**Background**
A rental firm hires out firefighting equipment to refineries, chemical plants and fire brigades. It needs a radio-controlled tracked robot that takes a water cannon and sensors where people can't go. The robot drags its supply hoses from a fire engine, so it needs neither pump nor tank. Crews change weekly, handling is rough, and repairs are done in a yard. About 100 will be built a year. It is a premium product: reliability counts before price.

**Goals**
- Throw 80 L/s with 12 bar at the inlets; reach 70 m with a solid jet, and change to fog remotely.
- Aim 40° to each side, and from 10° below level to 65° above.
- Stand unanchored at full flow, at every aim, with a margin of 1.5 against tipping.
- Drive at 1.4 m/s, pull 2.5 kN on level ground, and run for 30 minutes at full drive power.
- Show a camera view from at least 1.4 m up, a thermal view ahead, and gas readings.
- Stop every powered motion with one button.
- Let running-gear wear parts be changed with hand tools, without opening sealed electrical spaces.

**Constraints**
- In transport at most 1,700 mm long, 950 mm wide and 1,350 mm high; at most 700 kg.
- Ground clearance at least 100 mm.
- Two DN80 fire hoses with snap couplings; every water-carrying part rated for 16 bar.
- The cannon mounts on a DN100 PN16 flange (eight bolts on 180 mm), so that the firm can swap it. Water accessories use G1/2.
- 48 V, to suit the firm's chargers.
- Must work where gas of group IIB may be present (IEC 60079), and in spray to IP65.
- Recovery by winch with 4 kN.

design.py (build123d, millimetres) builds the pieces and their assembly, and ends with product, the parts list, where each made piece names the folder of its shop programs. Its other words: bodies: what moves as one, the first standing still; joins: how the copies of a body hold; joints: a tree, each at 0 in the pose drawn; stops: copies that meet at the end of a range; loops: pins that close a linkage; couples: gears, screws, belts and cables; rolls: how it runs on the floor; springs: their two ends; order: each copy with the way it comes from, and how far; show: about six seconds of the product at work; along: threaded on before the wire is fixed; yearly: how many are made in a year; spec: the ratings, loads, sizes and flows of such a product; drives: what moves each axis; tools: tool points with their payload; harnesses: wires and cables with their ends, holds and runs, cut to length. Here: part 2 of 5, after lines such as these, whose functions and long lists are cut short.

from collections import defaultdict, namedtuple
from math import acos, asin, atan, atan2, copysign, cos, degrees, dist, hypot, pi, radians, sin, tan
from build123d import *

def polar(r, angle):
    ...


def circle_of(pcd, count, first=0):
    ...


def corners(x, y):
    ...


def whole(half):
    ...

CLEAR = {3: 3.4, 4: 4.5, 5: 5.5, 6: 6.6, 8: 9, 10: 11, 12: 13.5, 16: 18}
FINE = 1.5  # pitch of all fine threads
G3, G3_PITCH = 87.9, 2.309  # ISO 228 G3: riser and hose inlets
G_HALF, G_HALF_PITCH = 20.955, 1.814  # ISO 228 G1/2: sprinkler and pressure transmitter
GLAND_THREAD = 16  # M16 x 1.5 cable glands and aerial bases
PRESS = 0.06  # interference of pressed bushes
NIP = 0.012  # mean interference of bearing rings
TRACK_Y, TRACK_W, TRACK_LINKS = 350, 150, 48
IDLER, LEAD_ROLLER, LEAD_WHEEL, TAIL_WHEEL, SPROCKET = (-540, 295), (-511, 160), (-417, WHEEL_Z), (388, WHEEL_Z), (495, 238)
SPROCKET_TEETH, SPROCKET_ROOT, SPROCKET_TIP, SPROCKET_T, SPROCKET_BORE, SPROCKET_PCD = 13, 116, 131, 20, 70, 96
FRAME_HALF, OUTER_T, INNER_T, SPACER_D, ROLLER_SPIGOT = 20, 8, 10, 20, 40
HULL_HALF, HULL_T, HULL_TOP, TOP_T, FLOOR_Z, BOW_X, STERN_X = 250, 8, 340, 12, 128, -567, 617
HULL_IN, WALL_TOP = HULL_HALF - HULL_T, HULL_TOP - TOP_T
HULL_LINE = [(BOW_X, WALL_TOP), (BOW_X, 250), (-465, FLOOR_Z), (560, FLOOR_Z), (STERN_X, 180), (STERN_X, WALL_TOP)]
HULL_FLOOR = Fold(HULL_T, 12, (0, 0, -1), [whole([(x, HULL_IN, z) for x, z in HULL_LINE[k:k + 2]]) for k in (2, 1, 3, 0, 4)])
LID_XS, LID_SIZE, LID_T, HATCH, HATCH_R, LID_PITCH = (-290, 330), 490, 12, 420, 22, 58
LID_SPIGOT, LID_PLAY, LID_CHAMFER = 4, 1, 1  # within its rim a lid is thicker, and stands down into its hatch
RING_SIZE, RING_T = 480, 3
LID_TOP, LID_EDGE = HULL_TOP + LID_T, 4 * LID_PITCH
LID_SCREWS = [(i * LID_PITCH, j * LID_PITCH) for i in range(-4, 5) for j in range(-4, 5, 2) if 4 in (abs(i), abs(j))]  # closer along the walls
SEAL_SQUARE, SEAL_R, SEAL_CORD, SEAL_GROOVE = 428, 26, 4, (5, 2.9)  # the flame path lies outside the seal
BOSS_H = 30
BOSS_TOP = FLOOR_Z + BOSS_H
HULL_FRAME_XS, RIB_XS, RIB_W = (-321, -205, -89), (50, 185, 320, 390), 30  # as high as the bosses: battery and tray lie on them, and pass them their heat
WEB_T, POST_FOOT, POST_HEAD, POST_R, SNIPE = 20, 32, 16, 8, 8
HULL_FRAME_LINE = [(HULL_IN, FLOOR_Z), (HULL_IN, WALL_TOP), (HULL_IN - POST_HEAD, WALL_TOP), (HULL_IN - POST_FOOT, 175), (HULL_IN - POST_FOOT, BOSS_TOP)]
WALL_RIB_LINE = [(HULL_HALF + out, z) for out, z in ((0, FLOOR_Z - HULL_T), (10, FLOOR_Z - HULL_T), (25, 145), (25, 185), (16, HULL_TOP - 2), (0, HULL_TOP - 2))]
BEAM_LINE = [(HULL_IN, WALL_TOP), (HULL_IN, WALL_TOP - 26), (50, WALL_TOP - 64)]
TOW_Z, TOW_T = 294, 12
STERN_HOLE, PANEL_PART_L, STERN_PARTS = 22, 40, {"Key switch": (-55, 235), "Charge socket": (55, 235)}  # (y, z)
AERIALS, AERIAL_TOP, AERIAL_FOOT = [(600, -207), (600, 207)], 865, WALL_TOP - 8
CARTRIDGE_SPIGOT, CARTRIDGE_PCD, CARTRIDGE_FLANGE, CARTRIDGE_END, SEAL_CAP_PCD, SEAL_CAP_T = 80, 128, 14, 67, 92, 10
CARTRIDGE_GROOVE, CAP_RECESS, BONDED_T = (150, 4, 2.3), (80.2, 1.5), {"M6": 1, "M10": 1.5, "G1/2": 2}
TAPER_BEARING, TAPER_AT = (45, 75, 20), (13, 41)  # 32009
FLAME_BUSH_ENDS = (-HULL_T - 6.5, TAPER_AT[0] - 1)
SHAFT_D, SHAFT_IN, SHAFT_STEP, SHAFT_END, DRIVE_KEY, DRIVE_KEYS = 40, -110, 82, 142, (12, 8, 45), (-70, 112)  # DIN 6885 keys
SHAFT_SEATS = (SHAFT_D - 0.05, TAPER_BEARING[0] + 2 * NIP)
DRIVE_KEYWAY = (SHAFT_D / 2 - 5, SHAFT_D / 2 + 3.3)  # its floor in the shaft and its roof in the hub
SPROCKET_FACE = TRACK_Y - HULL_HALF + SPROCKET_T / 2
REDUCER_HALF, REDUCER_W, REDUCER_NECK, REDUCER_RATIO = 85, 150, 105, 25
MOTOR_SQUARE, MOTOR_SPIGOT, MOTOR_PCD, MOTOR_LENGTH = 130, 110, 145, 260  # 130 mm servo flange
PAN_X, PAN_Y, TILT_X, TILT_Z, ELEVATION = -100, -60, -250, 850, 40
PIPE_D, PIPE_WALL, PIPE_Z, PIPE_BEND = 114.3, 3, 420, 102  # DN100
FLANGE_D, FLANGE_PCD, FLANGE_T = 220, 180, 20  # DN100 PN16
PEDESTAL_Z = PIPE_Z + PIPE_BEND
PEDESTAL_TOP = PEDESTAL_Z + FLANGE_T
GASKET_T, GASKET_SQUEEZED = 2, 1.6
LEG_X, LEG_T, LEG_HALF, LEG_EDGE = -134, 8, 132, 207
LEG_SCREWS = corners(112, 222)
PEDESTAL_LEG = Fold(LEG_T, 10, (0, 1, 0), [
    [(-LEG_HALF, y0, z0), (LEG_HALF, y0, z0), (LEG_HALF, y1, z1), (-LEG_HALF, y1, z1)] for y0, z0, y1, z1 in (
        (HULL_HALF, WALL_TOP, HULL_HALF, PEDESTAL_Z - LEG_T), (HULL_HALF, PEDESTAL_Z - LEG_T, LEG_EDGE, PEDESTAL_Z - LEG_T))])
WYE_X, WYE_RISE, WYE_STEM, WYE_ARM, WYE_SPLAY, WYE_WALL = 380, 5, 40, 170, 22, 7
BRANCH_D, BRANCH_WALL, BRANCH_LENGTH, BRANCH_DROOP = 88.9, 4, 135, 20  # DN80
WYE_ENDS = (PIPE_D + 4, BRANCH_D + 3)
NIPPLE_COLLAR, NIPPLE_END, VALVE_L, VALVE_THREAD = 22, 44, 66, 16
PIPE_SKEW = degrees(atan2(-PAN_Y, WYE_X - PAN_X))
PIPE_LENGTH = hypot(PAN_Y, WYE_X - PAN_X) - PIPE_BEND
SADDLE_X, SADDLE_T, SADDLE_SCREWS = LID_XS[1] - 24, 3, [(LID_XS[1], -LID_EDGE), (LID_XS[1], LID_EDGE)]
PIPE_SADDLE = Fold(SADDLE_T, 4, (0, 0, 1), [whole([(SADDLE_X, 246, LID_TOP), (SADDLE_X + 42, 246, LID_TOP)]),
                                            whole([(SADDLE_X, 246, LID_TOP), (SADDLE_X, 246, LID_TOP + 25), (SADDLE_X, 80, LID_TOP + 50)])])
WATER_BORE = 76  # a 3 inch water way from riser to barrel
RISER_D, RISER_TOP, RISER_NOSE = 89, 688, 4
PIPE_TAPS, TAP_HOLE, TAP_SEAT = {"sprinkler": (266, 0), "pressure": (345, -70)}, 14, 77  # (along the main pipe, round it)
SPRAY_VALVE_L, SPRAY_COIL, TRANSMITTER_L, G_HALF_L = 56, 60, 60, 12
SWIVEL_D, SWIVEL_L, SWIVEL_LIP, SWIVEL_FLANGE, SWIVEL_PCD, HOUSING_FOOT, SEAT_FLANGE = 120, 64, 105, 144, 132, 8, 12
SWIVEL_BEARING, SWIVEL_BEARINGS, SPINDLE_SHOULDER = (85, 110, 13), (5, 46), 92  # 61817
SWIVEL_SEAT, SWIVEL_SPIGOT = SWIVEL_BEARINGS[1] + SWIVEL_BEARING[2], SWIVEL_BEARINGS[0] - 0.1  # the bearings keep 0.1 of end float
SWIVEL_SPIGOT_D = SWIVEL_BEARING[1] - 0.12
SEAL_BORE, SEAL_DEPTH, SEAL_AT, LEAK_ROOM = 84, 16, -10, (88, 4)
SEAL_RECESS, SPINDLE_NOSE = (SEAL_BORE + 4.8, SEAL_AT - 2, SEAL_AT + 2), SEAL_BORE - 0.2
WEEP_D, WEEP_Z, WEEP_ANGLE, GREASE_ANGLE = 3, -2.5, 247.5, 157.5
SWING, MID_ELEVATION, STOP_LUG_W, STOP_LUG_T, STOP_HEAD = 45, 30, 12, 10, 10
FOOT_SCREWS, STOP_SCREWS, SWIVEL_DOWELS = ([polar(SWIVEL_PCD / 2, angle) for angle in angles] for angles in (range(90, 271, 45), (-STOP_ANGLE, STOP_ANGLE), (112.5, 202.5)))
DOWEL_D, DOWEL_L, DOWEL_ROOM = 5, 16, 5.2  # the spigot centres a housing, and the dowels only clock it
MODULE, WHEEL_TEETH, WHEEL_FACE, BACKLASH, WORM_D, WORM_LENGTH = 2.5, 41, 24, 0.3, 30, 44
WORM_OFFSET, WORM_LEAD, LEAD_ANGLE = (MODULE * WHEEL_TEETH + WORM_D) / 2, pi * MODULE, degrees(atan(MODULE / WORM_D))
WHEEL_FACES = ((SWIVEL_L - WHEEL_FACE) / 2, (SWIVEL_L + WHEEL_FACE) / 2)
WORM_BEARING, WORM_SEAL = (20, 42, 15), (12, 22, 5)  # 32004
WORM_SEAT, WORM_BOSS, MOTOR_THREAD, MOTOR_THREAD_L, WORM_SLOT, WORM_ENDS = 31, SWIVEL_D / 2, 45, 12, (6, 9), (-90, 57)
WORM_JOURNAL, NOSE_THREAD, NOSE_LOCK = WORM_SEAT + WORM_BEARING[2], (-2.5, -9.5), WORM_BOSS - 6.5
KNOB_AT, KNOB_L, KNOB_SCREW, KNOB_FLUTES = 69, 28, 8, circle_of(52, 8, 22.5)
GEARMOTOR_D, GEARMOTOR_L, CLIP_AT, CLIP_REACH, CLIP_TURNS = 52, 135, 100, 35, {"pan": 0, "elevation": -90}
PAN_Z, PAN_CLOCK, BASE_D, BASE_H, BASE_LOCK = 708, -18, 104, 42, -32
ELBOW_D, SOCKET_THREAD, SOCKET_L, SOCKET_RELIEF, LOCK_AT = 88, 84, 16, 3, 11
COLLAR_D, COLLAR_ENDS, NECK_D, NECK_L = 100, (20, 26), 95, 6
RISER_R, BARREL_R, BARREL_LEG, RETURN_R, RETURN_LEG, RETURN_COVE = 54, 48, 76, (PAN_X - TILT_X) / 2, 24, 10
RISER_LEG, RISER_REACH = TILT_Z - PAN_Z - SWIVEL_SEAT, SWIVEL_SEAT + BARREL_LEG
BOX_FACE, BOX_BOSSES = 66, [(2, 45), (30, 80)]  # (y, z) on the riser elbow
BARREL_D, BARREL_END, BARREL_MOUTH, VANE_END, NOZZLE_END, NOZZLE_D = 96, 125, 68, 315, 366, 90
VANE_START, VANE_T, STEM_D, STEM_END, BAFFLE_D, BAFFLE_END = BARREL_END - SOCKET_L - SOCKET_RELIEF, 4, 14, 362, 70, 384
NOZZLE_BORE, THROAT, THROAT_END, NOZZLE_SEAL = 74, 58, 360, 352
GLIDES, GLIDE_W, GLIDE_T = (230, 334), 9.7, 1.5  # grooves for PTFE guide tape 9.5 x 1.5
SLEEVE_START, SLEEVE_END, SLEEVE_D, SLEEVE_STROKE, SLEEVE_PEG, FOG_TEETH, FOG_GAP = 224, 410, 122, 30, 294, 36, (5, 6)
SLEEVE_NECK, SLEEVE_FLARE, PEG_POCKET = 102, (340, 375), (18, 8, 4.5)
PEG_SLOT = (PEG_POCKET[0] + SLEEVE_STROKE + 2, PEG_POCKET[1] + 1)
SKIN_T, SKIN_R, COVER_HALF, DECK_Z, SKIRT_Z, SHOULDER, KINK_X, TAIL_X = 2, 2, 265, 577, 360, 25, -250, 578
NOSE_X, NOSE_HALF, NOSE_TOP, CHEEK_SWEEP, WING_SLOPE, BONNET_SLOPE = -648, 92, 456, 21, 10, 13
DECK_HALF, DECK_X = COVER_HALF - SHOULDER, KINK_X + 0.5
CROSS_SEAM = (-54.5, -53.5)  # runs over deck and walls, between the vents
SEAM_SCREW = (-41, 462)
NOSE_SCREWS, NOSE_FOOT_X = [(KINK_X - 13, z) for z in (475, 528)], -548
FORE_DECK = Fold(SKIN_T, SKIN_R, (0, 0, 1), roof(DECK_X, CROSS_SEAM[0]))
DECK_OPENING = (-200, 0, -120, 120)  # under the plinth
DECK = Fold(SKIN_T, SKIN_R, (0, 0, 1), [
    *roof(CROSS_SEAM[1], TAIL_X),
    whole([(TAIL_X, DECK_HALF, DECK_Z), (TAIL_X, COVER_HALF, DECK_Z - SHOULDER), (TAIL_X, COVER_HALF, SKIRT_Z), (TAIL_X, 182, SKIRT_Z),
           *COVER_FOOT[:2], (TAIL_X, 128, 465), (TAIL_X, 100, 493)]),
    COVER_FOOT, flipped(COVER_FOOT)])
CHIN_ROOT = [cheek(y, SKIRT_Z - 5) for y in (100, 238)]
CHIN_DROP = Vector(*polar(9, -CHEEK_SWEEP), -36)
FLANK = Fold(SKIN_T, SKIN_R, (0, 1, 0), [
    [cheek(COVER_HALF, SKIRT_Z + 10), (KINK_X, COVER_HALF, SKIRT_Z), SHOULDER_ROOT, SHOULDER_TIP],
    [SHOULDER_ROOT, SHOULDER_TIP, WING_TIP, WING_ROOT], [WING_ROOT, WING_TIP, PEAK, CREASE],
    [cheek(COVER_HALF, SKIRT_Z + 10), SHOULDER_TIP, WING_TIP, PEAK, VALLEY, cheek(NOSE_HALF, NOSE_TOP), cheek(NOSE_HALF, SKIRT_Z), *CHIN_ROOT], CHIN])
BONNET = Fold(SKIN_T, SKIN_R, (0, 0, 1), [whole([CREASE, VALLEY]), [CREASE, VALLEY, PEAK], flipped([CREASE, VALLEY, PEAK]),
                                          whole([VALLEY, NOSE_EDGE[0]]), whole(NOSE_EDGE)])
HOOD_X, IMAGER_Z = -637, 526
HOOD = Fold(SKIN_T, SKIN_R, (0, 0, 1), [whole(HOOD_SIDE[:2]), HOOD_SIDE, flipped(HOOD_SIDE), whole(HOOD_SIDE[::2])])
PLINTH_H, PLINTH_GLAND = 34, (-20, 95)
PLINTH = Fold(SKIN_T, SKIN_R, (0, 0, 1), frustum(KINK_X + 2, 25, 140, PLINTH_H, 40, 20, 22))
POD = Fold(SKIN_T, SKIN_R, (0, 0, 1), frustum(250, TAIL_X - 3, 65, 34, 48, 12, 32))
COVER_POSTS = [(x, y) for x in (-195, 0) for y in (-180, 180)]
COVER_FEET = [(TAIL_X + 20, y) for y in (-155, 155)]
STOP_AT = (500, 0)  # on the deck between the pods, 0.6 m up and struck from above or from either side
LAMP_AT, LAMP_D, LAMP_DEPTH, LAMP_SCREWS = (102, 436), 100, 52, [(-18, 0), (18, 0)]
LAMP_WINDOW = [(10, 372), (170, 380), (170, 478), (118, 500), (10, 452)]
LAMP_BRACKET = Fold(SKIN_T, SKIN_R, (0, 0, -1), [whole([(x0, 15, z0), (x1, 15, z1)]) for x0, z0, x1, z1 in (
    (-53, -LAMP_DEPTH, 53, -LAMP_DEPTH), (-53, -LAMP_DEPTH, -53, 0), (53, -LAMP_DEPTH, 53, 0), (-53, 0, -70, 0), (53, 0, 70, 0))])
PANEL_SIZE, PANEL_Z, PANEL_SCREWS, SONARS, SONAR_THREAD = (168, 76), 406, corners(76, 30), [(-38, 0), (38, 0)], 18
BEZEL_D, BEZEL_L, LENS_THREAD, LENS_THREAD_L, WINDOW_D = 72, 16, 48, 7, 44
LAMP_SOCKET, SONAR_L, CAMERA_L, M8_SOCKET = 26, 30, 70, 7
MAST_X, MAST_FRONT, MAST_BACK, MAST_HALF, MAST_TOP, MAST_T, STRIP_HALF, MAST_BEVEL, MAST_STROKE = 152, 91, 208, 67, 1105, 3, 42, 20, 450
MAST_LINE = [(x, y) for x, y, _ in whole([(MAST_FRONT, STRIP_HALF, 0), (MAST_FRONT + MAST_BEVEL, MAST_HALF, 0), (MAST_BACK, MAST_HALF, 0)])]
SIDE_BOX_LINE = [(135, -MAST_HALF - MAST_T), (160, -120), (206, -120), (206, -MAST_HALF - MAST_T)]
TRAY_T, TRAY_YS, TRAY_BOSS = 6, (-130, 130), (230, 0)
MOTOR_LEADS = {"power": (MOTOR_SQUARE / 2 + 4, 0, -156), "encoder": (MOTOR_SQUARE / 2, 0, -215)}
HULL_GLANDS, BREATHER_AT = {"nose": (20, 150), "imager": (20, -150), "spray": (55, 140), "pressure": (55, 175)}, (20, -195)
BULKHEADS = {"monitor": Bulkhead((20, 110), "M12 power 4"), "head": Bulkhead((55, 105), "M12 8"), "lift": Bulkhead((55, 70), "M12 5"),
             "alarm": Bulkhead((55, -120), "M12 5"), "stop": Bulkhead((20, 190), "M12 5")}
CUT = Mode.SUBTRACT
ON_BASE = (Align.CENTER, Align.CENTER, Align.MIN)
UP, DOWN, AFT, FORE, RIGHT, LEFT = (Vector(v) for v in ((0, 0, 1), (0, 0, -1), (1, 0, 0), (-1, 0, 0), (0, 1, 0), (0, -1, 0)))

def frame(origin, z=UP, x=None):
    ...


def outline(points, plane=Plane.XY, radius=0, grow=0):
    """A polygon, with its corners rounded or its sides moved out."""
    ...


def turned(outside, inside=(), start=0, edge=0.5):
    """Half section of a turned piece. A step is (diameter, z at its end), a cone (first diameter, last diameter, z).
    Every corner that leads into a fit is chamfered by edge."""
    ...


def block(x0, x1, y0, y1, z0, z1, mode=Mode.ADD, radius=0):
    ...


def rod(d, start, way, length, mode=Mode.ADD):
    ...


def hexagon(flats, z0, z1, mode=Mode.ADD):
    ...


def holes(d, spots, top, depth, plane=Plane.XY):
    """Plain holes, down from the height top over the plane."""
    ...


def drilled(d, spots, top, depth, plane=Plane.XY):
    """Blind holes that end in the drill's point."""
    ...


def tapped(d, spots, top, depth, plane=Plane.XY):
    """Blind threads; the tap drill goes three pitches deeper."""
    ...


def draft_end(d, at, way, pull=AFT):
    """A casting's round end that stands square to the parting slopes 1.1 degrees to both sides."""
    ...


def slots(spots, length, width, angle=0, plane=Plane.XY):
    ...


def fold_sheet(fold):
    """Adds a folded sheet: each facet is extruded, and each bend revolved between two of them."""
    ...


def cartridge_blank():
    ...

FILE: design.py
def make_cartridge():
    """One O-ring lies round the screws, toward the hull, and one in a recess under the seal cap."""
    groove, width, depth = CARTRIDGE_GROOVE
    with BuildPart() as housing:
        revolve(cartridge_blank())
        with BuildSketch():
            Circle((groove + width) / 2)
            Circle((groove - width) / 2, mode=CUT)
        extrude(amount=depth, mode=CUT)
        holes(CLEAR[10], circle_of(CARTRIDGE_PCD, 6), CARTRIDGE_FLANGE, CARTRIDGE_FLANGE)
        tapped(6, circle_of(SEAL_CAP_PCD, 4, 45), CARTRIDGE_END, 12)
    return housing.part


def make_flame_bush():
    """The flame path, over 25 long between its chamfers; its nose stays inside the bearing's cage.
    Pressing closes its bore by 0.05, which leaves 0.11 all round the shaft (IEC 60079-1: 0.075 at least)."""
    bore, (start, end) = TAPER_BEARING[0], FLAME_BUSH_ENDS
    with BuildPart() as bush:
        revolve(turned([(bore + 7 + PRESS, TAPER_AT[0] - 5), (bore + 13, TAPER_AT[0] - 2), (bore + 7, end)], [(bore + 0.3, end)], start))
    return bush.part


def make_seal_cap():
    """Its spigot is faced at assembly to leave the bearings 0.05 of end float."""
    bore, outside, width = TAPER_BEARING
    top = CARTRIDGE_END + SEAL_CAP_T
    with BuildPart() as cap:
        revolve(turned([(outside - 0.15, CARTRIDGE_END), (104, top)], [(62, top - 2), (bore + 2, top)], TAPER_AT[1] + width))
        holes(CLEAR[6], circle_of(SEAL_CAP_PCD, 4, 45), top, SEAL_CAP_T)
    return cap.part


def make_drive_shaft():
    """The cartridge's bearings locate it; its inner shoulder stands clear of the reducer's hollow shaft."""
    (bore, _, width), (end, journal) = TAPER_BEARING, SHAFT_SEATS
    with BuildPart() as shaft:
        revolve(turned([(end, -HULL_T - 7), (journal, TAPER_AT[0] + width), (bore + 7, TAPER_AT[1]), (journal, SHAFT_STEP), (end, SHAFT_END - 1)],
                       start=SHAFT_IN, edge=1))
        extrude(slots([(0, z) for z in DRIVE_KEYS], DRIVE_KEY[2], DRIVE_KEY[0], 90, Plane.YZ.offset(DRIVE_KEYWAY[0])), 6, mode=CUT)
        tapped(12, [(0, 0)], SHAFT_END - 1, 26)
    return shaft.part


def drive_keyway(z0, z1):
    block(0, DRIVE_KEYWAY[1], -DRIVE_KEY[0] / 2, DRIVE_KEY[0] / 2, z0, z1, CUT)


def make_sprocket_hub():
    with BuildPart() as hub:
        revolve(turned([(SPROCKET_BORE - 0.2, SPROCKET_FACE), (120, SPROCKET_FACE + 12), (SPROCKET_BORE, SHAFT_END)], [(SHAFT_D, SHAFT_END)], SHAFT_STEP))
        holes(CLEAR[10], circle_of(SPROCKET_PCD, 6), SPROCKET_FACE + 12, 12)
        drive_keyway(SHAFT_STEP, SHAFT_END)
    return hub.part


def make_end_plate():
    with BuildPart() as plate:
        Cylinder(SPROCKET_BORE / 2 - 2, 6, align=ON_BASE)
        Hole(CLEAR[12] / 2)
    return plate.part


def make_reducer_case():
    """Output along z through its middle, motor flange toward -x; both sides have the mounting face."""
    half = REDUCER_W / 2
    with BuildPart() as case:
        block(-REDUCER_HALF, REDUCER_HALF, -REDUCER_HALF, REDUCER_HALF, -half, half, radius=35)
        block(-REDUCER_NECK, -50, -MOTOR_SQUARE / 2, MOTOR_SQUARE / 2, -MOTOR_SQUARE / 2, MOTOR_SQUARE / 2)
        revolve(turned([(CARTRIDGE_SPIGOT, 7 - half), (60.1, -15.1), (80.4, 15.1), (60.1, half - 7), (CARTRIDGE_SPIGOT, half + 1)], start=-half - 1), mode=CUT)
        for d, depth in ((MOTOR_SPIGOT, 6), (36.1, REDUCER_NECK)):
            rod(d, (-REDUCER_NECK, 0, 0), AFT, depth, CUT)
        rod(46.2, (19.9 - REDUCER_NECK, 0, 0), AFT, 10.2, CUT)
        for top in (half, 22 - half):
            holes(10, circle_of(CARTRIDGE_PCD, 6), top, 22)
        holes(8, circle_of(MOTOR_PCD, 4, 45), 18 - REDUCER_NECK, 18, Plane.YZ)
    return case.part


def make_reducer_output():
    end = REDUCER_W / 2 - 8
    with BuildPart() as sleeve:
        revolve(turned([(60, -15), (80, 15), (60, end)], [(SHAFT_D, end)], -end))
        drive_keyway(-end, end)
    return sleeve.part


def make_reducer_input():
    """z runs from the motor's flange into the reducer."""
    with BuildPart() as sleeve:
        revolve(turned([(36, 20), (46, 30), (36, REDUCER_NECK - 40.5)], [(22, 52), (0, REDUCER_NECK - 40.5)], 7))
        block(0, 13.7, -3, 3, 7, 52, CUT)
    return sleeve.part


def make_motor_stator():
    """Flange on z = 0, then the windings, the brake and the encoder cap; the leads leave toward +x."""
    half = MOTOR_SQUARE / 2
    waist = [(x * a, y * b) for x, y in corners(1, 1) for a, b in ((half, 26), (26, half))[::x * y]]
    with BuildPart() as case:
        block(-half, half, -half, half, -12, 0, radius=10)
        rod(MOTOR_SPIGOT - 0.04, (0, 0, 0), UP, 5)
        extrude(outline(waist, Plane.XY.offset(-12)), -170)
        revolve(turned([(90, 28 - MOTOR_LENGTH), (124, -182)], start=-MOTOR_LENGTH, edge=3))
        for (x, _, z), length in zip(MOTOR_LEADS.values(), (44, 15)):
            extrude(slots([(0, z)], length, 14, 90, Plane.YZ.offset(x)), -10)
        revolve(turned([(25.1, -170.1), (71, -29.9), (25.1, 6)], start=-240), mode=CUT)
        holes(CLEAR[8], circle_of(MOTOR_PCD, 4, 45), 0, 12)
    return case.part


def make_motor_rotor():
    with BuildPart() as rotor:
        revolve(turned([(25, -170), (70, -30), (25, 6), (21.98, 50)], start=-238))
        block(8, 13.5, -2.98, 2.98, 10, 46)
    return rotor.part


# ======== Hull

def make_hull_floor():
    with BuildPart() as floor:
        fold_sheet(HULL_FLOOR)
        holes(STERN_HOLE, STERN_PARTS.values(), STERN_X + HULL_T, HULL_T, Plane.YZ)
    return floor.part


def make_hull_side():
    with BuildPart() as side:
        extrude(outline(HULL_LINE, grow=HULL_T), HULL_T)
        split(bisect_by=Plane.XZ.offset(-WALL_TOP))
        fillet(side.edges().filter_by(Axis.Z).filter_by_position(Axis.Y, 0, WALL_TOP - 1), HULL_FLOOR.r + HULL_T)
        holes(CARTRIDGE_SPIGOT + 0.3, [SPROCKET], HULL_T, HULL_T)
        holes(CLEAR[10], circle_of(CARTRIDGE_PCD, 6), HULL_T, HULL_T, Plane(origin=SPROCKET))
    return side.part


def make_hull_top():
    """Two hatches, with glands, sockets and breather in the bridge between them"""
    with BuildPart() as top:
        block(BOW_X - HULL_T, STERN_X + HULL_T, -HULL_HALF, HULL_HALF, 0, TOP_T)
        for x in LID_XS:
            block(x - HATCH / 2, x + HATCH / 2, -HATCH / 2, HATCH / 2, 0, TOP_T, CUT, radius=HATCH_R)
            holes(10, LID_SCREWS, TOP_T, TOP_T, Plane(origin=(x, 0)))
        holes(GLAND_THREAD, [*HULL_GLANDS.values(), *[at for at, _ in BULKHEADS.values()], BREATHER_AT, *AERIALS], TOP_T, TOP_T)
        holes(6, COVER_FEET, TOP_T, TOP_T)
    return top.part


def make_hatch_ring():
    """Seal welded under a hatch, it makes the holes of the lid's screws blind; the hull frames pass through its notches."""
    with BuildPart() as ring:
        with BuildSketch():
            RectangleRounded(RING_SIZE, RING_SIZE, 6)
            RectangleRounded(HATCH + 2, HATCH + 2, HATCH_R + 1, mode=CUT)
            with Locations(*[(x - LID_XS[0], y) for x in HULL_FRAME_XS for y in (-HULL_IN, HULL_IN)]):
                Rectangle(WEB_T + 2, 2 * POST_HEAD + 2, mode=CUT)
        extrude(amount=RING_T)
    return ring.part


def make_blind_disc():
    """Seal welded under each screw of the cover's feet."""
    with BuildPart() as disc:
        Cylinder(10, RING_T, align=ON_BASE)
    return disc.part


def make_lid():
    (width, depth), half = SEAL_GROOVE, HATCH / 2 - LID_PLAY
    with BuildPart() as lid:
        block(-half, half, -half, half, -LID_SPIGOT, 0, radius=HATCH_R - LID_PLAY)
        chamfer(lid.edges().group_by(Axis.Z)[0], LID_CHAMFER)
        extrude(outline(corners(LID_SIZE / 2, LID_SIZE / 2), radius=12), LID_T)
        holes(CLEAR[10], LID_SCREWS, LID_T, LID_T)
        with BuildSketch():
            RectangleRounded(SEAL_SQUARE + width, SEAL_SQUARE + width, SEAL_R + width / 2)
            RectangleRounded(SEAL_SQUARE - width, SEAL_SQUARE - width, SEAL_R - width / 2, mode=CUT)
        extrude(amount=depth, mode=CUT)
    return lid.part


def make_lid_seal():
    """Stretched onto the inner wall of its groove."""
    hug = (SEAL_GROOVE[0] - SEAL_CORD) / 2
    path = outline(corners(SEAL_SQUARE / 2 - hug, SEAL_SQUARE / 2 - hug), radius=SEAL_R - hug).wire()
    with BuildPart() as seal:
        with BuildSketch(Plane(path @ 0, z_dir=path % 0)):
            Circle(SEAL_CORD / 2)
        sweep(path=path)
    return seal.part


def make_frame_boss():
    length = TRACK_Y - FRAME_HALF - INNER_T - HULL_HALF
    with BuildPart() as boss:
        revolve(turned([(36, length)], edge=1))
        tapped(10, [(0, 0)], length, 26)
    return boss.part


def make_floor_boss():
    with BuildPart() as boss:
        revolve(turned([(24, BOSS_H)]))
        tapped(8, [(0, 0)], BOSS_H, 16)
    return boss.part


def make_floor_rib():
    """Square bar from wall to wall."""
    with BuildPart() as rib:
        Box(RIB_W, 2 * HULL_IN, BOSS_H, align=ON_BASE)
    return rib.part


def make_wall_rib():
    """It carries a floor rib on up the wall, on the outside because the track motors lie close inside it"""
    with BuildPart() as rib:
        extrude(outline(WALL_RIB_LINE), WEB_T / 2, both=True)
    return rib.part


def cross_web(half):
    """A plate from wall to wall."""
    extrude(outline([*half, *[(-y, z) for y, z in half[::-1]]]), WEB_T / 2, both=True)


def make_hull_frame():
    """A floor rib and a post on each wall in one piece, round the battery. Its corners are sniped for the hull's seams"""
    with BuildPart() as web:
        cross_web(HULL_FRAME_LINE)
        fillet(web.edges().filter_by(Axis.Z).group_by(Axis.Y)[1], POST_R)
        chamfer(web.edges().filter_by(Axis.Z).group_by(Axis.Y)[0], SNIPE)
        tapped(8, [(0, y) for y in TRAY_YS], BOSS_TOP, 13, Plane.ZX)
    return web.part


def make_bridge_beam():
    with BuildPart() as beam:
        cross_web(BEAM_LINE)
    return beam.part


def make_tow_eye():
    with BuildPart() as eye:
        extrude(outline([(0, -75), (72, -55), (72, 55), (0, 75)]), TOW_T)
        fillet(eye.edges().filter_by(Axis.Z).group_by(Axis.X)[-1], 16)
        extrude(slots([(40, 0)], 80, 30, 90), TOW_T, mode=CUT)
    return eye.part


# ======== Cover

def cheek_plane(side):
    """On the inside of a cheek, x outward along it and y up. Its z points into the cover on the right, and out of it on the left."""
    along = Vector(sin(radians(CHEEK_SWEEP)), side * cos(radians(CHEEK_SWEEP)), 0)
    return Plane(origin=(NOSE_X, side * NOSE_HALF, 0), x_dir=along, z_dir=along.cross(UP))


NOSE_PLANE = Plane(origin=(NOSE_X, 0, PANEL_Z), x_dir=LEFT, z_dir=FORE)


def make_deck():
    top = DECK_Z + SKIN_T
    with BuildPart() as deck:
        fold_sheet(DECK)
        block(*DECK_OPENING, DECK_Z, top, CUT, radius=15)
        extrude(outline(MAST_LINE, Plane.XY.offset(DECK_Z), grow=MAST_T + 1.5), SKIN_T, mode=CUT)
        extrude(outline(SIDE_BOX_LINE, Plane.XY.offset(DECK_Z), grow=SKIN_T + 1.5), SKIN_T, mode=CUT)
        holes(CLEAR[6], COVER_POSTS, top, SKIN_T)
        holes(STERN_HOLE + 0.4, [STOP_AT], top, SKIN_T)
        holes(26, [(SPRAY_VALVE.position.X, SPRAY_VALVE.position.Y)], top, SKIN_T)  # for the sprinkler
        holes(CLEAR[6], COVER_FEET, HULL_TOP + SKIN_T, SKIN_T)
    return deck.part


def make_fore_deck():
    with BuildPart() as deck:
        fold_sheet(FORE_DECK)
        block(*DECK_OPENING, DECK_Z, DECK_Z + SKIN_T, CUT, radius=15)
        holes(CLEAR[6], COVER_POSTS, DECK_Z + SKIN_T, SKIN_T)
    return deck.part


def vented_wall(x0, x1, vent):
    block(x0, x1, SKIRT_Z, DECK_Z - SHOULDER, 0, SKIN_T)
    extrude(slots([(vent + 4 * row, 512 - 9 * row) for row in range(4)], 56, 4), SKIN_T, mode=CUT)


def make_fore_wall():
    with BuildPart() as wall:
        vented_wall(DECK_X, CROSS_SEAM[0], -102)
    return wall.part


def make_side_wall():
    with BuildPart() as wall:
        vented_wall(CROSS_SEAM[1], TAIL_X, -18)
        holes(CLEAR[5], [SEAM_SCREW], SKIN_T, SKIN_T)
    return wall.part


def make_seam_strap():
    with BuildPart() as strap:
        block(CROSS_SEAM[0] - 25, CROSS_SEAM[1] + 25, SKIRT_Z + 4, SEAM_SCREW[1] + 14, 0, SKIN_T, radius=6)
        holes(6.4, [SEAM_SCREW], SKIN_T, SKIN_T)  # for an M5 clinch nut
    return strap.part


def make_nose_strap():
    with BuildPart() as strap:
        block(KINK_X - 26, KINK_X + 26, SKIRT_Z + 4, DECK_Z - SHOULDER - 12, 0, SKIN_T, radius=6)
        holes(6.4, NOSE_SCREWS, SKIN_T, SKIN_T)  # for M5 clinch nuts
    return strap.part


def make_nose_foot():
    with BuildPart() as foot:
        extrude(outline([(HULL_HALF - 18, HULL_TOP), (HULL_HALF, HULL_TOP), (COVER_HALF, SKIRT_Z + 12), (COVER_HALF, SKIRT_Z + 70), (HULL_HALF + 6, SKIRT_Z + 70)]), RING_T)
    return foot.part


def make_right_flank():
    """The nose's side, shoulder, wing, cheek with the lamp's recess, and slotted chin."""
    along = cheek_plane(1).x_dir
    chin = Plane(origin=CHIN_ROOT[0], x_dir=along, z_dir=along.cross(CHIN_DROP))
    with BuildPart() as flank:
        fold_sheet(FLANK)
        holes(CLEAR[5], NOSE_SCREWS, -COVER_HALF, SKIN_T, Plane.XZ)
        extrude(outline(LAMP_WINDOW, cheek_plane(1), radius=4), -SKIN_T, mode=CUT)
        extrude(slots([(62 + 16 * k, 22) for k in range(3)], 21, 7, 105, chin), 2 * SKIN_T, both=True, mode=CUT)
    return flank.part


def make_left_flank():
    right = make_right_flank()
    with BuildPart() as flank:
        mirror(right, Plane.XZ)
    return flank.part


def make_bonnet():
    slope = Plane(origin=(KINK_X, 0, DECK_Z)).rotated((0, -BONNET_SLOPE, 0))
    with BuildPart() as bonnet:
        fold_sheet(BONNET)
        extrude(outline([(-385, -36), (-170, -36), (-170, 36), (-385, 36)], slope, radius=8), SKIN_T, mode=CUT)  # for the imager
        extrude(outline(corners(64, 24), NOSE_PLANE, radius=6), SKIN_T, mode=CUT)
        holes(6.4, PANEL_SCREWS, SKIN_T, SKIN_T, NOSE_PLANE)  # for M5 clinch nuts
    return bonnet.part


def make_hood():
    with BuildPart() as hood:
        fold_sheet(HOOD)
        rod(LENS_THREAD + 0.5, (HOOD_X, 0, IMAGER_Z), FORE, SKIN_T, CUT)
    return hood.part


def make_plinth():
    with BuildPart() as plinth:
        fold_sheet(PLINTH)
        holes(RISER_D + 4, [(PAN_X, PAN_Y)], PLINTH_H + SKIN_T, SKIN_T)
        holes(GLAND_THREAD + 0.4, [PLINTH_GLAND], PLINTH_H + SKIN_T, SKIN_T)
    return plinth.part


def make_pod():
    with BuildPart() as pod:
        fold_sheet(POD)
    return pod.part


def make_lamp_panel():
    with BuildPart() as panel:
        extrude(outline(LAMP_WINDOW, radius=6, grow=6), SKIN_T)
        holes(LAMP_D - 6, [LAMP_AT], SKIN_T, SKIN_T)
    return panel.part


def make_lamp_bracket():
    with BuildPart() as bracket:
        fold_sheet(LAMP_BRACKET)
        holes(CLEAR[5], LAMP_SCREWS, -LAMP_DEPTH, SKIN_T)
    return bracket.part


def make_lamp():
    """Its rim lies just behind the panel, its glass deep in the shade."""
    with BuildPart() as lamp:
        revolve(turned([(76, LAMP_D, -32), (LAMP_D, -3.5)], [(0, -34), (30, 80, -22), (86, -18), (86, 92, -3.5)], -LAMP_DEPTH))
        holes(5, LAMP_SCREWS, 11 - LAMP_DEPTH, 11)
        rod(8, (0, LAMP_SOCKET, -LAMP_DEPTH), DOWN, M8_SOCKET)
    return lamp.part


def make_front_panel():
    with BuildPart() as panel:
        extrude(outline(corners(PANEL_SIZE[0] / 2, PANEL_SIZE[1] / 2), radius=5), SKIN_T)
        holes(CLEAR[5], PANEL_SCREWS, SKIN_T, SKIN_T)
        holes(SONAR_THREAD + 0.4, SONARS, SKIN_T, SKIN_T)
    return panel.part

def make_sonar():
    with BuildPart() as sensor:
        revolve(turned([(8, -SONAR_L), (SONAR_THREAD, 0), (24, 3)], start=-SONAR_L - M8_SOCKET))
    return sensor.part


def make_bezel():
    """Screws onto a camera's nose through the wall, and has the window cemented in."""
    with BuildPart() as bezel:
        revolve(turned([(BEZEL_D, BEZEL_L - 3), (BEZEL_D, BEZEL_D - 6, BEZEL_L)],
                       [(LENS_THREAD, LENS_THREAD_L), (LENS_THREAD + 0.6, LENS_THREAD_L + 3), (WINDOW_D + 0.4, 13), (WINDOW_D - 4, 14), (WINDOW_D - 4, WINDOW_D + 6, BEZEL_L)]))
    return bezel.part


def make_camera(wall):
    """Its shoulder lies on z = 0, behind a wall of that thickness."""
    with BuildPart() as camera:
        revolve(turned([(8, -CAMERA_L), (56, 0), (LENS_THREAD, wall + LENS_THREAD_L)], [(0, wall), (20, 36, wall + LENS_THREAD_L)], -CAMERA_L - M8_SOCKET, edge=1))
    return camera.part


def make_aerial():
    top = AERIAL_TOP - HULL_TOP
    with BuildPart() as aerial:
        revolve(turned([(GLAND_THREAD, 0), (26, 70), (26, 16, 85), (16, top - 14), (20, top)], start=AERIAL_FOOT - HULL_TOP, edge=1.5))
    return aerial.part


# ======== Pipework under the cover

def make_pedestal_leg():
    """Welded to the hull's side, so that front lid and battery pass between the two."""
    with BuildPart() as leg:
        fold_sheet(PEDESTAL_LEG)
        holes(10, LEG_SCREWS[2:], PEDESTAL_Z, LEG_T)
    return leg.part


def make_pedestal_plate():
    """The main pipe's DN100 PN16 flange, grown wide enough to pass the recoil to both legs."""
    centre = Plane(origin=(PAN_X, PAN_Y))
    with BuildPart() as plate:
        block(LEG_X - LEG_HALF, PAN_X + FLANGE_D / 2, -238, 238, 0, FLANGE_T, radius=12)
        block(-215, -55, 65, 150, 0, FLANGE_T, CUT, radius=20)
        holes(PIPE_D - 2 * PIPE_WALL, [(0, 0)], FLANGE_T, FLANGE_T, centre)
        holes(16, circle_of(FLANGE_PCD, 8, 22.5), FLANGE_T, FLANGE_T, centre)
        holes(CLEAR[10], LEG_SCREWS, FLANGE_T, FLANGE_T, Plane(origin=(LEG_X, 0)))
        holes(6, COVER_POSTS, FLANGE_T, FLANGE_T)
        holes(24, [PLINTH_GLAND], FLANGE_T, FLANGE_T)
    return plate.part


def make_cover_post():
    with BuildPart() as post:
        hexagon(13, 0, DECK_Z - PEDESTAL_TOP)
        rod(6, (0, 0, 0), DOWN, 10)
        holes(6, [(0, 0)], DECK_Z - PEDESTAL_TOP, 14)
    return post.part


def bend_pipe(d, radius, rise, reach, mode=Mode.ADD, past=0):
    """A round that rises along z from the origin and turns toward +y: its axis ends at y = reach, z = rise."""
    with BuildSketch(Plane.XY.offset(rise - radius)) as section:
        Circle(d / 2)
    revolve(section.sketch, Axis((0, radius, rise - radius), FORE), 90, mode=mode)
    if rise > radius:
        rod(d, (0, 0, -past), UP, rise - radius + past, mode)
        rod(d, (0, radius, rise), RIGHT, reach - radius + past, mode)


def make_pipe_elbow():
    with BuildPart() as elbow:
        bend_pipe(PIPE_D, PIPE_BEND, PIPE_BEND, PIPE_BEND)
        bend_pipe(PIPE_D - 2 * PIPE_WALL, PIPE_BEND, PIPE_BEND, PIPE_BEND, CUT)
    return elbow.part


PIPE_END = Plane(Pos(PIPE_LENGTH, 0, 0) * Rot(0, 0, -PIPE_SKEW) * Rot(0, 90 - WYE_RISE, 0))
BRANCH_END = Plane(Pos(BRANCH_LENGTH, 0, 0) * Rot(0, 90 + BRANCH_DROOP, 0))


def mitred_pipe(d, wall, end):
    with BuildPart() as pipe:
        rod(d, (0, 0, 0), AFT, end.origin.X + d)
        rod(d - 2 * wall, (0, 0, 0), AFT, end.origin.X + d, CUT)
        split(bisect_by=end, keep=Keep.BOTTOM)
    return pipe.part


def pipe_tap(name):
    """On the main pipe's axis, with z pointing out through the tap."""
    along, angle = PIPE_TAPS[name]
    return Pos(along, 0, 0) * Rot(angle, 0, 0)


def make_main_pipe():
    with BuildPart() as pipe:
        add(mitred_pipe(PIPE_D, PIPE_WALL, PIPE_END))
        with Locations(*map(pipe_tap, PIPE_TAPS)):
            Cylinder(TAP_HOLE / 2, PIPE_D, align=ON_BASE, mode=CUT)
    return pipe.part


def make_pipe_outlet():
    with BuildPart() as outlet:
        revolve(turned([(32, TAP_SEAT)], [(TAP_HOLE, TAP_SEAT - 15), (G_HALF, TAP_SEAT)], PIPE_D / 2 - 5))
        rod(PIPE_D, (-20, 0, 0), AFT, 40, CUT)
    return outlet.part


def make_spray_valve():
    """Inlet below, outlet above, and the coil with its M12 socket toward +y."""
    with BuildPart() as valve:
        rod(G_HALF, (0, 0, 0), DOWN, G_HALF_L)
        hexagon(32, 0, SPRAY_VALVE_L)
        rod(30, (0, 0, SPRAY_VALVE_L / 2), RIGHT, SPRAY_COIL - 10)
        rod(12, (0, 0, SPRAY_VALVE_L / 2), RIGHT, SPRAY_COIL)
        Hole(8 / 2)
        holes(G_HALF, [(0, 0)], SPRAY_VALVE_L, 14)
    return valve.part


def make_sprinkler():
    """Spiral nozzle behind the mast, which shades the head's window and gas inlet; its flat umbrella falls over deck and tracks."""
    with BuildPart() as nozzle:
        revolve(turned([(G_HALF, 0), (18, 20), (20, 12, 29), (16, 9, 38), (12, 6, 45), (8, 5, 51)], [(8, 20), (3, 51)], -G_HALF_L))
        hexagon(24, 0, 10)
    return nozzle.part


def make_pressure_transmitter():
    with BuildPart() as sensor:
        revolve(turned([(G_HALF, 0), (22, TRANSMITTER_L - 10), (12, TRANSMITTER_L)], start=-G_HALF_L))
        hexagon(27, 0, 10)
    return sensor.part


def make_branch_pipe():
    return mitred_pipe(BRANCH_D, BRANCH_WALL, BRANCH_END)


def wye_shape(inset, mode=Mode.ADD, past=0):
    """A tapered stem along x and two splayed arms."""
    stem, arm = (d - 2 * inset for d in WYE_ENDS)
    revolve(outline([(-past, 0), (-past, stem / 2), (WYE_STEM + 15, stem / 2), (WYE_STEM + 80 - inset, 24 - inset), (WYE_STEM + 80 - inset, 0)]), Axis.X, mode=mode)
    for side in (-1, 1):
        rod(arm, (WYE_STEM, 0, 0), (*polar(1, side * WYE_SPLAY), 0), WYE_ARM + past, mode)


def blend_crotch(wye):
    fillet([edge for edge in wye.edges().filter_by(GeomType.ELLIPSE) if edge.bounding_box().size.Y < 1], 3)


def make_wye():
    with BuildPart() as wye:
        wye_shape(0)
        blend_crotch(wye)
        wye_shape(WYE_WALL, CUT, past=1)
    return wye.part


def make_inlet_nipple():
    """G3 thread for a DN80 inlet."""
    with BuildPart() as nipple:
        revolve(turned([(98, NIPPLE_COLLAR), (G3 - 3.5, NIPPLE_COLLAR + 4), (G3, NIPPLE_END)], [(76, NIPPLE_END)], edge=1))
    return nipple.part


def make_inlet_valve():
    """Non-return valve, with its drain cock hanging toward +x."""
    with BuildPart() as valve:
        revolve(turned([(102, 14), (102, 110, 22), (110, 52), (110, 98, 60), (98, VALVE_L), (G3, VALVE_L + VALVE_THREAD)], [(G3, 24), (76, VALVE_L + VALVE_THREAD)], edge=1))
        rod(18, (50, 0, 36), AFT, 55)
        block(70, 92, -13, 13, 23, 49, radius=4)
    return valve.part


def make_hose_coupling():
    """DN80 snap coupling, the male half."""
    with BuildPart() as coupling:
        revolve(turned([(100, 22), (88, 30), (104, 37), (94, 60), (84, 66), (92, 74), (92, 86, 80)], [(G3, 18), (76, 80)], edge=1))
    return coupling.part


def make_pipe_saddle():
    y = (SADDLE_X + SADDLE_T / 2 - WYE_X) * tan(radians(PIPE_SKEW))
    with BuildPart() as saddle:
        fold_sheet(PIPE_SADDLE)
        rod(PIPE_D + 2, (SADDLE_X, y, PIPE_Z + 0.9), AFT, SADDLE_T, CUT)
        holes(CLEAR[10], SADDLE_SCREWS, LID_TOP + SADDLE_T, SADDLE_T)
    return saddle.part


def flange(thickness, bore):
    """DN100 PN16."""
    with BuildPart() as disc:
        Cylinder(FLANGE_D / 2, thickness, align=ON_BASE)
        Hole(bore / 2)
        holes(CLEAR[16], circle_of(FLANGE_PCD, 8, 22.5), thickness, thickness)
    return disc.part


def make_flange_gasket():
    return flange(GASKET_T, PIPE_D - 2 * PIPE_WALL)


def make_monitor_flange():
    return flange(FLANGE_T, WATER_BORE)


def make_riser():
    """G3 thread for the monitor's base, and a nose for its O-ring. It is tacked to its flange with the base screwed home, to clock it."""
    with BuildPart() as riser:
        revolve(turned([(RISER_D, RISER_TOP - 28), (G3 - 3.5, RISER_TOP - 24), (G3, RISER_TOP - RISER_NOSE), (G3 - 4.2, RISER_TOP)],
                       [(WATER_BORE, RISER_TOP)], PEDESTAL_TOP + GASKET_SQUEEZED + FLANGE_T, edge=1))
    return riser.part


# ======== Monitor swivels; pan and elevation share these pieces

def seal_socket():
    """On a flange whose face is z = 0: the spigot, screws and dowels for a swivel housing, and the groove of the O-ring in which
    the spindle's hard, ground nose turns. What seeps past it runs out of a weep hole before it reaches the sealed bearing."""
    (room, deep), (recess, z0, z1) = LEAK_ROOM, SEAL_RECESS
    revolve(turned([(SWIVEL_SPIGOT_D, SWIVEL_SPIGOT)], [(SWIVEL_LIP, SWIVEL_SPIGOT)], -1))
    steps = [(0, -SEAL_DEPTH), (SEAL_BORE, -SEAL_DEPTH), (SEAL_BORE, z0), (recess, z0), (recess, z1), (SEAL_BORE, z1), (SEAL_BORE, -deep - 1), (SEAL_BORE + 2, -deep), (room, -deep), (room, 0), (0, 0)]
    revolve(outline([(d / 2, z) for d, z in steps], Plane.XZ), mode=CUT)
    rod(WEEP_D, (0, 0, WEEP_Z), polar(1, WEEP_ANGLE), SWIVEL_FLANGE, CUT)
    holes(6, FOOT_SCREWS + STOP_SCREWS, 0, SEAT_FLANGE + 1.6)
    holes(DOWEL_D, SWIVEL_DOWELS, 0, SEAT_FLANGE + 1.6)


def make_swivel_base():
    """Screws onto the riser's G3 thread."""
    seat = RISER_TOP - PAN_Z
    with BuildPart() as base:
        revolve(turned([(BASE_D, -SEAT_FLANGE), (SWIVEL_FLANGE, 0)], [(G3, seat - RISER_NOSE), (G3 + 0.6, seat), (WATER_BORE, 0)], -BASE_H))
        seal_socket()
        rod(6, (0, 0, BASE_LOCK), FORE, BASE_D, CUT)
    return base.part


def housing_outline(d):
    with BuildSketch() as shape:
        Circle(d / 2)
        Rectangle(WORM_OFFSET + SWIVEL_L / 2, 2 * WORM_BOSS, align=(Align.MIN, Align.CENTER))
        if d > SWIVEL_D:
            fillet(shape.vertices().filter_by_position(Axis.X, 1, WORM_OFFSET), 12)
    return shape.sketch


def make_swivel_housing():
    """The worm's bearings lie in one through bore, between the gearmotor's nose and a plug; a set screw locks each."""
    middle = SWIVEL_L / 2
    with BuildPart() as housing:
        extrude(housing_outline(SWIVEL_D), SWIVEL_L)
        extrude(housing_outline(SWIVEL_FLANGE), HOUSING_FOOT)
        split(bisect_by=Plane.YZ.offset(WORM_OFFSET), keep=Keep.BOTTOM)
        rod(SWIVEL_L, (WORM_OFFSET, -WORM_BOSS, middle), RIGHT, 2 * WORM_BOSS)
        holes(SWIVEL_BEARING[1] - NIP, [(0, 0)], SWIVEL_SEAT, SWIVEL_SEAT)
        chamfer(housing.edges(Select.LAST).filter_by(GeomType.CIRCLE).sort_by(Axis.Z)[0], 0.5)
        Hole(SWIVEL_LIP / 2)
        holes(CLEAR[6], FOOT_SCREWS + STOP_SCREWS, SWIVEL_L, SWIVEL_L)
        holes(DOWEL_ROOM, SWIVEL_DOWELS, HOUSING_FOOT, HOUSING_FOOT)
        rod(6, (0, 0, middle), polar(1, GREASE_ANGLE), SWIVEL_D, CUT)
        for way in (LEFT, RIGHT):
            for d, depth in ((WORM_BEARING[1] - NIP, WORM_BOSS), (MOTOR_THREAD - FINE, WORM_BOSS - WORM_JOURNAL), (MOTOR_THREAD, MOTOR_THREAD_L)):
                rod(d, Vector(WORM_OFFSET, 0, middle) + way * WORM_BOSS, -way, depth, CUT)
            rod(6, Vector(WORM_OFFSET, 0, middle) + way * NOSE_LOCK, AFT, middle, CUT)
    return housing.part


def wheel_teeth(z):
    """Involute teeth in the plane z, turned along their helix; a tooth lies on +x at mid face."""
    pitch_r, pressure = MODULE * WHEEL_TEETH / 2, radians(20)
    involute = lambda angle: tan(angle) - angle
    half = lambda r: degrees((pi * MODULE / 2 - BACKLASH) / (2 * pitch_r) + involute(pressure) - involute(acos(pitch_r * cos(pressure) / r)))
    radii = (pitch_r - 0.9 * MODULE, pitch_r, pitch_r + MODULE)
    twist, step = degrees((z - SWIVEL_L / 2) * tan(radians(LEAD_ANGLE)) / pitch_r), 360 / WHEEL_TEETH
    with BuildSketch(Plane.XY.offset(z)) as teeth:
        with BuildLine():
            for middle in (twist + k * step for k in range(WHEEL_TEETH)):
                rise, fall = [[polar(r, middle + side * half(r)) for r in radii] for side in (-1, 1)]
                ThreePointArc(*rise)
                Line(rise[2], fall[2])
                ThreePointArc(*fall[::-1])
                ThreePointArc(fall[0], polar(pitch_r - 1.22 * MODULE, middle + step / 2), polar(radii[0], middle + step - half(radii[0])))
        make_face()
    return teeth.sketch


def spindle_blank(wheel):
    """Nose with a lead-in for the O-ring, a bearing's seat on each side of the wheel, and the thread for an elbow."""
    seat, end = SWIVEL_BEARING[0] + NIP, SWIVEL_SEAT + SOCKET_L
    return turned([(SPINDLE_NOSE - 2, SPINDLE_NOSE, 3.5 - SEAL_DEPTH), (SPINDLE_NOSE, 3), (SPINDLE_NOSE, seat, SWIVEL_BEARINGS[0]),
                   (seat, SWIVEL_BEARINGS[0] + SWIVEL_BEARING[2]), (SPINDLE_SHOULDER, WHEEL_FACES[0]), (wheel, WHEEL_FACES[1]), (SPINDLE_SHOULDER, SWIVEL_BEARINGS[1]),
                   (seat, SWIVEL_SEAT - 1), (seat, SOCKET_THREAD, SWIVEL_SEAT - 0.5), (SOCKET_THREAD - 2.4, SWIVEL_SEAT + 2.5), (SOCKET_THREAD, end)], [(WATER_BORE, end)], 1 - SEAL_DEPTH)


def make_spindle():
    """The worm's wheel is a helical gear that is cut on it and hardened. It runs in EP grease, with under 0.8 kN on its teeth."""
    with BuildPart() as spindle:
        loft([wheel_teeth(z).face() for z in WHEEL_FACES], ruled=True)
        Hole(SEAL_BORE / 2)
        revolve(spindle_blank(SPINDLE_SHOULDER + 4))
    return spindle.part


def worm_blank():
    shank, seat = WORM_D - 2.5 * MODULE - 0.15, WORM_BEARING[0] + NIP
    return turned([(WORM_SEAL[0] - 0.03, -WORM_JOURNAL), (seat, -WORM_SEAT), (shank, -WORM_LENGTH / 2), (WORM_D + 2 * MODULE, WORM_LENGTH / 2), (shank, WORM_SEAT),
                   (seat, WORM_JOURNAL), (18, WORM_ENDS[1])], start=WORM_ENDS[0], edge=0.4)


def make_worm():
    """One right-hand start; a slot for the gearmotor's tongue at +z, a flat for the knob's set screw at -z."""
    root, tip = WORM_D / 2 - 1.25 * MODULE, WORM_D / 2 + MODULE
    gap = lambda r: WORM_LEAD / 4 + (r - WORM_D / 2) * tan(radians(20))
    with BuildPart() as groove:
        with BuildLine() as path:
            Helix(WORM_LEAD, WORM_LEAD, WORM_D / 2)
        sweep(outline([(root, -gap(root)), (tip + 0.3, -gap(tip + 0.3)), (tip + 0.3, gap(tip + 0.3)), (root, gap(root))], Plane.XZ), path.line, is_frenet=True)
    with BuildPart() as worm:
        revolve(worm_blank())
        for turn in range(-4, 4):
            add(groove.part.moved(Pos(0, 0, turn * WORM_LEAD)), mode=CUT)
        block(-10, 10, -WORM_SLOT[0] / 2, WORM_SLOT[0] / 2, WORM_ENDS[1] - WORM_SLOT[1], WORM_ENDS[1], CUT)
        block(5, 7, -6, 6, -KNOB_AT - KNOB_SCREW - 5, -KNOB_AT - KNOB_SCREW + 5, CUT)
    return worm.part


def motor_nose():
    """M45 x 1.5, with a rim that bears on the worm bearing's cup; z = 0 is the housing's face."""
    return [(WORM_BEARING[1] - 0.5, NOSE_THREAD[1]), (MOTOR_THREAD, NOSE_THREAD[0]), (MOTOR_THREAD - 2.4, 0)], WORM_JOURNAL - WORM_BOSS


def make_worm_plug():
    """Its head stays 1 off the housing, so that it sets the play of the worm's bearings."""
    nose, start = motor_nose()
    with BuildPart() as plug:
        revolve(turned([*nose[:2], (nose[2][0], 1), (50, 8)], [(36, start + 2), (WORM_SEAL[1], start + 2 + WORM_SEAL[2]), (14, 8)], start))
        drilled(4, circle_of(36, 2), 8, 4)  # for a pin spanner
    return plug.part


def knob_blank():
    return turned([(26, 14), (26, 46, 17), (46, KNOB_L - 3), (46, 40, KNOB_L)], [(WORM_SEAL[0] + 0.2, KNOB_L)])


def make_knob():
    """Turns the worm by hand, with the water off, if the power fails."""
    with BuildPart() as knob:
        revolve(knob_blank())
        holes(10, KNOB_FLUTES, KNOB_L, KNOB_L)
        rod(6, (0, 0, KNOB_SCREW), AFT, 14, CUT)
    return knob.part


def make_gearmotor():
    (nose, start), length = motor_nose(), GEARMOTOR_L
    with BuildPart() as case:
        revolve(turned([*nose, (GEARMOTOR_D, 48), (GEARMOTOR_D - 4, length - 26), (GEARMOTOR_D, length - 5), (GEARMOTOR_D, 42, length)],
                       [(36, 0), (18.06, 19.9), (30.2, 30.1), (0, length)], start))
    return case.part


def make_gearmotor_shaft():
    end = WORM_ENDS[1] - WORM_BOSS
    with BuildPart() as shaft:
        revolve(turned([(18, 20), (30, 30)], start=end - WORM_SLOT[1] + 1))
        for side in (-1, 1):
            block(-10, 10, side * (WORM_SLOT[0] / 2 - 0.03), side * 10, -14, end + 0.5, CUT)
    return shaft.part


def make_clip(tube, bundle, reach):
    """One loop round a drive, one round its cables."""
    with BuildPart() as clip:
        block(-reach, 0, -2, 2, -4, 4)
        for grow, mode in ((4, Mode.ADD), (0, CUT)):
            rod(tube + grow, (0, 0, -4), UP, 8, mode)
            rod(bundle + grow, (-reach, 0, -4), UP, 8, mode)
    return clip.part


def elbow_collar(plane, stock=0):
    """The bell of a bend's end, which has room for the socket."""
    z0, z1 = COLLAR_ENDS
    revolve(plane.location * outline([(0, -stock), (COLLAR_D / 2, -stock), (COLLAR_D / 2, z0), (ELBOW_D / 2, z1), (0, z1)], Plane.XZ), Axis(plane.origin, plane.z_dir))


def elbow_socket(plane):
    """A fine thread with an O-ring in its relief; the end is turned down to a neck, which a swivel's lip seal runs on."""
    neck, rim = NECK_D / 2, COLLAR_D / 2 + 1
    rod(SOCKET_THREAD, plane.origin, plane.z_dir, SOCKET_L, CUT)
    rod(SOCKET_THREAD + 0.6, plane.offset(SOCKET_L).origin, plane.z_dir, SOCKET_RELIEF, CUT)
    revolve(plane.location * outline([(neck - 1, 0), (rim, 0), (rim, NECK_L), (neck, NECK_L), (neck, 1)], Plane.XZ), Axis(plane.origin, plane.z_dir), mode=CUT)


def riser_elbow_body(stock=0):
    """The bend, its collar and two bosses for the monitor box; stock is added to the faces that are machined."""
    bend_pipe(ELBOW_D, RISER_R, RISER_LEG, RISER_REACH, past=stock)
    with Locations(*[frame((20, y, z), AFT) for y, z in BOX_BOSSES]):
        Cone(13, 10, BOX_FACE - 20 + stock, align=ON_BASE)
    fillet(edges().filter_by(GeomType.BSPLINE).filter_by_position(Axis.X, 30, ELBOW_D / 2 + 1), 2.5)
    elbow_collar(Plane.XY, stock)


def make_riser_elbow():
    with BuildPart() as elbow:
        riser_elbow_body()
        bend_pipe(WATER_BORE, RISER_R, RISER_LEG, RISER_REACH, CUT)
        elbow_socket(Plane.XY)
        tapped(6, BOX_BOSSES, BOX_FACE, 13, Plane.YZ)
        rod(6, (0, 0, LOCK_AT), FORE, COLLAR_D, CUT)
    return elbow.part


def return_pipe(d, mode=Mode.ADD, past=0):
    """Half a ring under two legs that end on z = 0, one at the origin and one toward +x."""
    with BuildSketch(Plane.XY.offset(-RETURN_LEG)) as section:
        Circle(d / 2)
    revolve(section.sketch, Axis((RETURN_R, 0, -RETURN_LEG), LEFT), 180, mode=mode)
    for x in (0, 2 * RETURN_R):
        rod(d, (x, 0, -RETURN_LEG), UP, RETURN_LEG + past, mode)


def return_bend_body(stock=0):
    return_pipe(ELBOW_D, past=stock)
    rod(SWIVEL_FLANGE + 2 * stock, (0, 0, -SEAT_FLANGE), UP, SEAT_FLANGE + stock)
    draft_end(SWIVEL_FLANGE + 2 * stock, (0, 0, -SEAT_FLANGE), DOWN, RIGHT)
    with BuildSketch(Plane.XZ) as cove:  # blends the pipe into the flange
        with Locations((0, -SEAT_FLANGE - RETURN_COVE + 0.3)):
            Rectangle(ELBOW_D / 2 + RETURN_COVE, RETURN_COVE + 1, align=(Align.MIN, Align.MIN))
            with Locations((ELBOW_D / 2 + RETURN_COVE, 0)):
                Circle(RETURN_COVE, mode=CUT)
    revolve(cove.sketch)


def make_return_bend():
    """Welded to the riser elbow, it leads the water forward and back inward to the elevation swivel."""
    with BuildPart() as bend:
        return_bend_body()
        return_pipe(WATER_BORE, CUT)
        seal_socket()
    return bend.part


BARREL_SOCKETS = [Plane.XY, Plane(origin=(0, BARREL_LEG, BARREL_LEG), z_dir=LEFT)]


def barrel_elbow_body(stock=0):
    bend_pipe(ELBOW_D, BARREL_R, BARREL_LEG, BARREL_LEG, past=stock)
    for plane in BARREL_SOCKETS:
        elbow_collar(plane, stock)


def make_barrel_elbow():
    with BuildPart() as elbow:
        barrel_elbow_body()
        bend_pipe(WATER_BORE, BARREL_R, BARREL_LEG, BARREL_LEG, CUT)
        for plane in BARREL_SOCKETS:
            elbow_socket(plane)
        rod(6, (0, 0, LOCK_AT), LEFT, COLLAR_D, CUT)
    return elbow.part


def make_stop_lug():
    """Welded to an elbow's collar, it ends the swing on the heads of the housing's two long screws."""
    with BuildPart() as lug:
        with BuildSketch():
            add(outline([(x, y) for x, y, _ in whole([(COLLAR_D / 2 - 4, 14, 0), (COLLAR_D / 2 + 3, 14, 0), (SWIVEL_D / 2, STOP_LUG_W / 2, 0), (SWIVEL_FLANGE / 2, STOP_LUG_W / 2, 0)])]))
            Circle(COLLAR_D / 2, mode=CUT)
        extrude(amount=STOP_LUG_T)
    return lug.part


def make_grease_nipple():
    with BuildPart() as nipple:
        revolve(turned([(6, 3), (4.5, 6), (6.5, 8), (6.5, 4, 10)], start=-5, edge=0.3))
        hexagon(7, 0, 3)
    return nipple.part


# ======== Barrel and nozzle: z along the jet, x toward the actuator

def male_end(shoulder):
    """M84 x 1.5 with its relief, behind a shoulder."""
    return [(SOCKET_THREAD, shoulder - 3), (SOCKET_THREAD - 2.4, shoulder)]


def make_barrel():
    with BuildPart() as barrel:
        revolve(turned([*male_end(BARREL_LEG), (BARREL_D, BARREL_END)],
                       [(WATER_BORE, BARREL_MOUTH, VANE_START - 6), (BARREL_MOUTH, VANE_START), (SOCKET_THREAD + 0.6, BARREL_END - SOCKET_L), (SOCKET_THREAD, BARREL_END)], BARREL_LEG - SOCKET_L))
    return barrel.part


def nozzle_blank():
    slide, steps = NOZZLE_D - 0.4, []
    for z in GLIDES:
        steps += [(slide, z), (NOZZLE_D - 2 * GLIDE_T, z + GLIDE_W)]
    return turned([*male_end(BARREL_END), (BARREL_D, SLEEVE_START - SLEEVE_STROKE - 2), *steps, (slide, NOZZLE_SEAL - 2), (NOZZLE_D - 4.8, NOZZLE_SEAL + 2), (slide, NOZZLE_END)],
                  [(NOZZLE_BORE, VANE_END), (BARREL_MOUTH, THROAT, THROAT_END - 15), (THROAT, THROAT_END), (THROAT, 80, NOZZLE_END)], BARREL_END - SOCKET_L)


def make_nozzle_body():
    """Two PTFE rings guide the sleeve over 114; the actuator's peg stands in the pocket between them, 43 off the axis."""
    with BuildPart() as body:
        revolve(nozzle_blank())
        extrude(slots([(0, SLEEVE_PEG)], *PEG_POCKET[:2], 90, Plane.YZ.offset(NOZZLE_D / 2 - PEG_POCKET[2])), 10, mode=CUT)
    return body.part


def make_vane():
    """Three of them pass the baffle's pull to the shoulder in the nozzle body."""
    with BuildPart() as vane:
        block(STEM_D / 2, NOZZLE_BORE / 2 - 0.2, VANE_START, VANE_END, 0, VANE_T)
    return vane.part


def make_stem():
    with BuildPart() as stem:
        rod(STEM_D, (0, 0, VANE_START), UP, STEM_END - VANE_START)
        tapped(8, [(0, 0)], STEM_END, 16)
    return stem.part


def make_baffle():
    """A cone of 120 degrees that leaves a ring of 2050 mm2 at the throat: 80 L/s at 8 bar."""
    with BuildPart() as baffle:
        revolve(turned([(STEM_D, BAFFLE_D, BAFFLE_END - 6), (BAFFLE_D, BAFFLE_END)], [(8.2, BAFFLE_END)], STEM_END))
    return baffle.part


def make_sleeve():
    """Forward it gathers the water into a jet; drawn back, its teeth break the cone into fog."""
    width, depth = FOG_GAP
    with BuildPart() as sleeve:
        revolve(turned([(SLEEVE_NECK, SLEEVE_FLARE[0]), (SLEEVE_NECK, SLEEVE_D, SLEEVE_FLARE[1]), (SLEEVE_D, SLEEVE_END)],
                       [(NOZZLE_D, SLEEVE_END - depth - 6), (NOZZLE_D, 106, SLEEVE_END - depth - 1), (106, SLEEVE_END)], SLEEVE_START, edge=1))
        with Locations((0, 0, SLEEVE_END)), PolarLocations(SLEEVE_D / 2 - 4, FOG_TEETH):
            Box(12, width, 2 * depth, mode=CUT)
        extrude(slots([(0, SLEEVE_PEG + SLEEVE_STROKE / 2)], *PEG_SLOT, 90, Plane.YZ), SLEEVE_D, mode=CUT)
    return sleeve.part
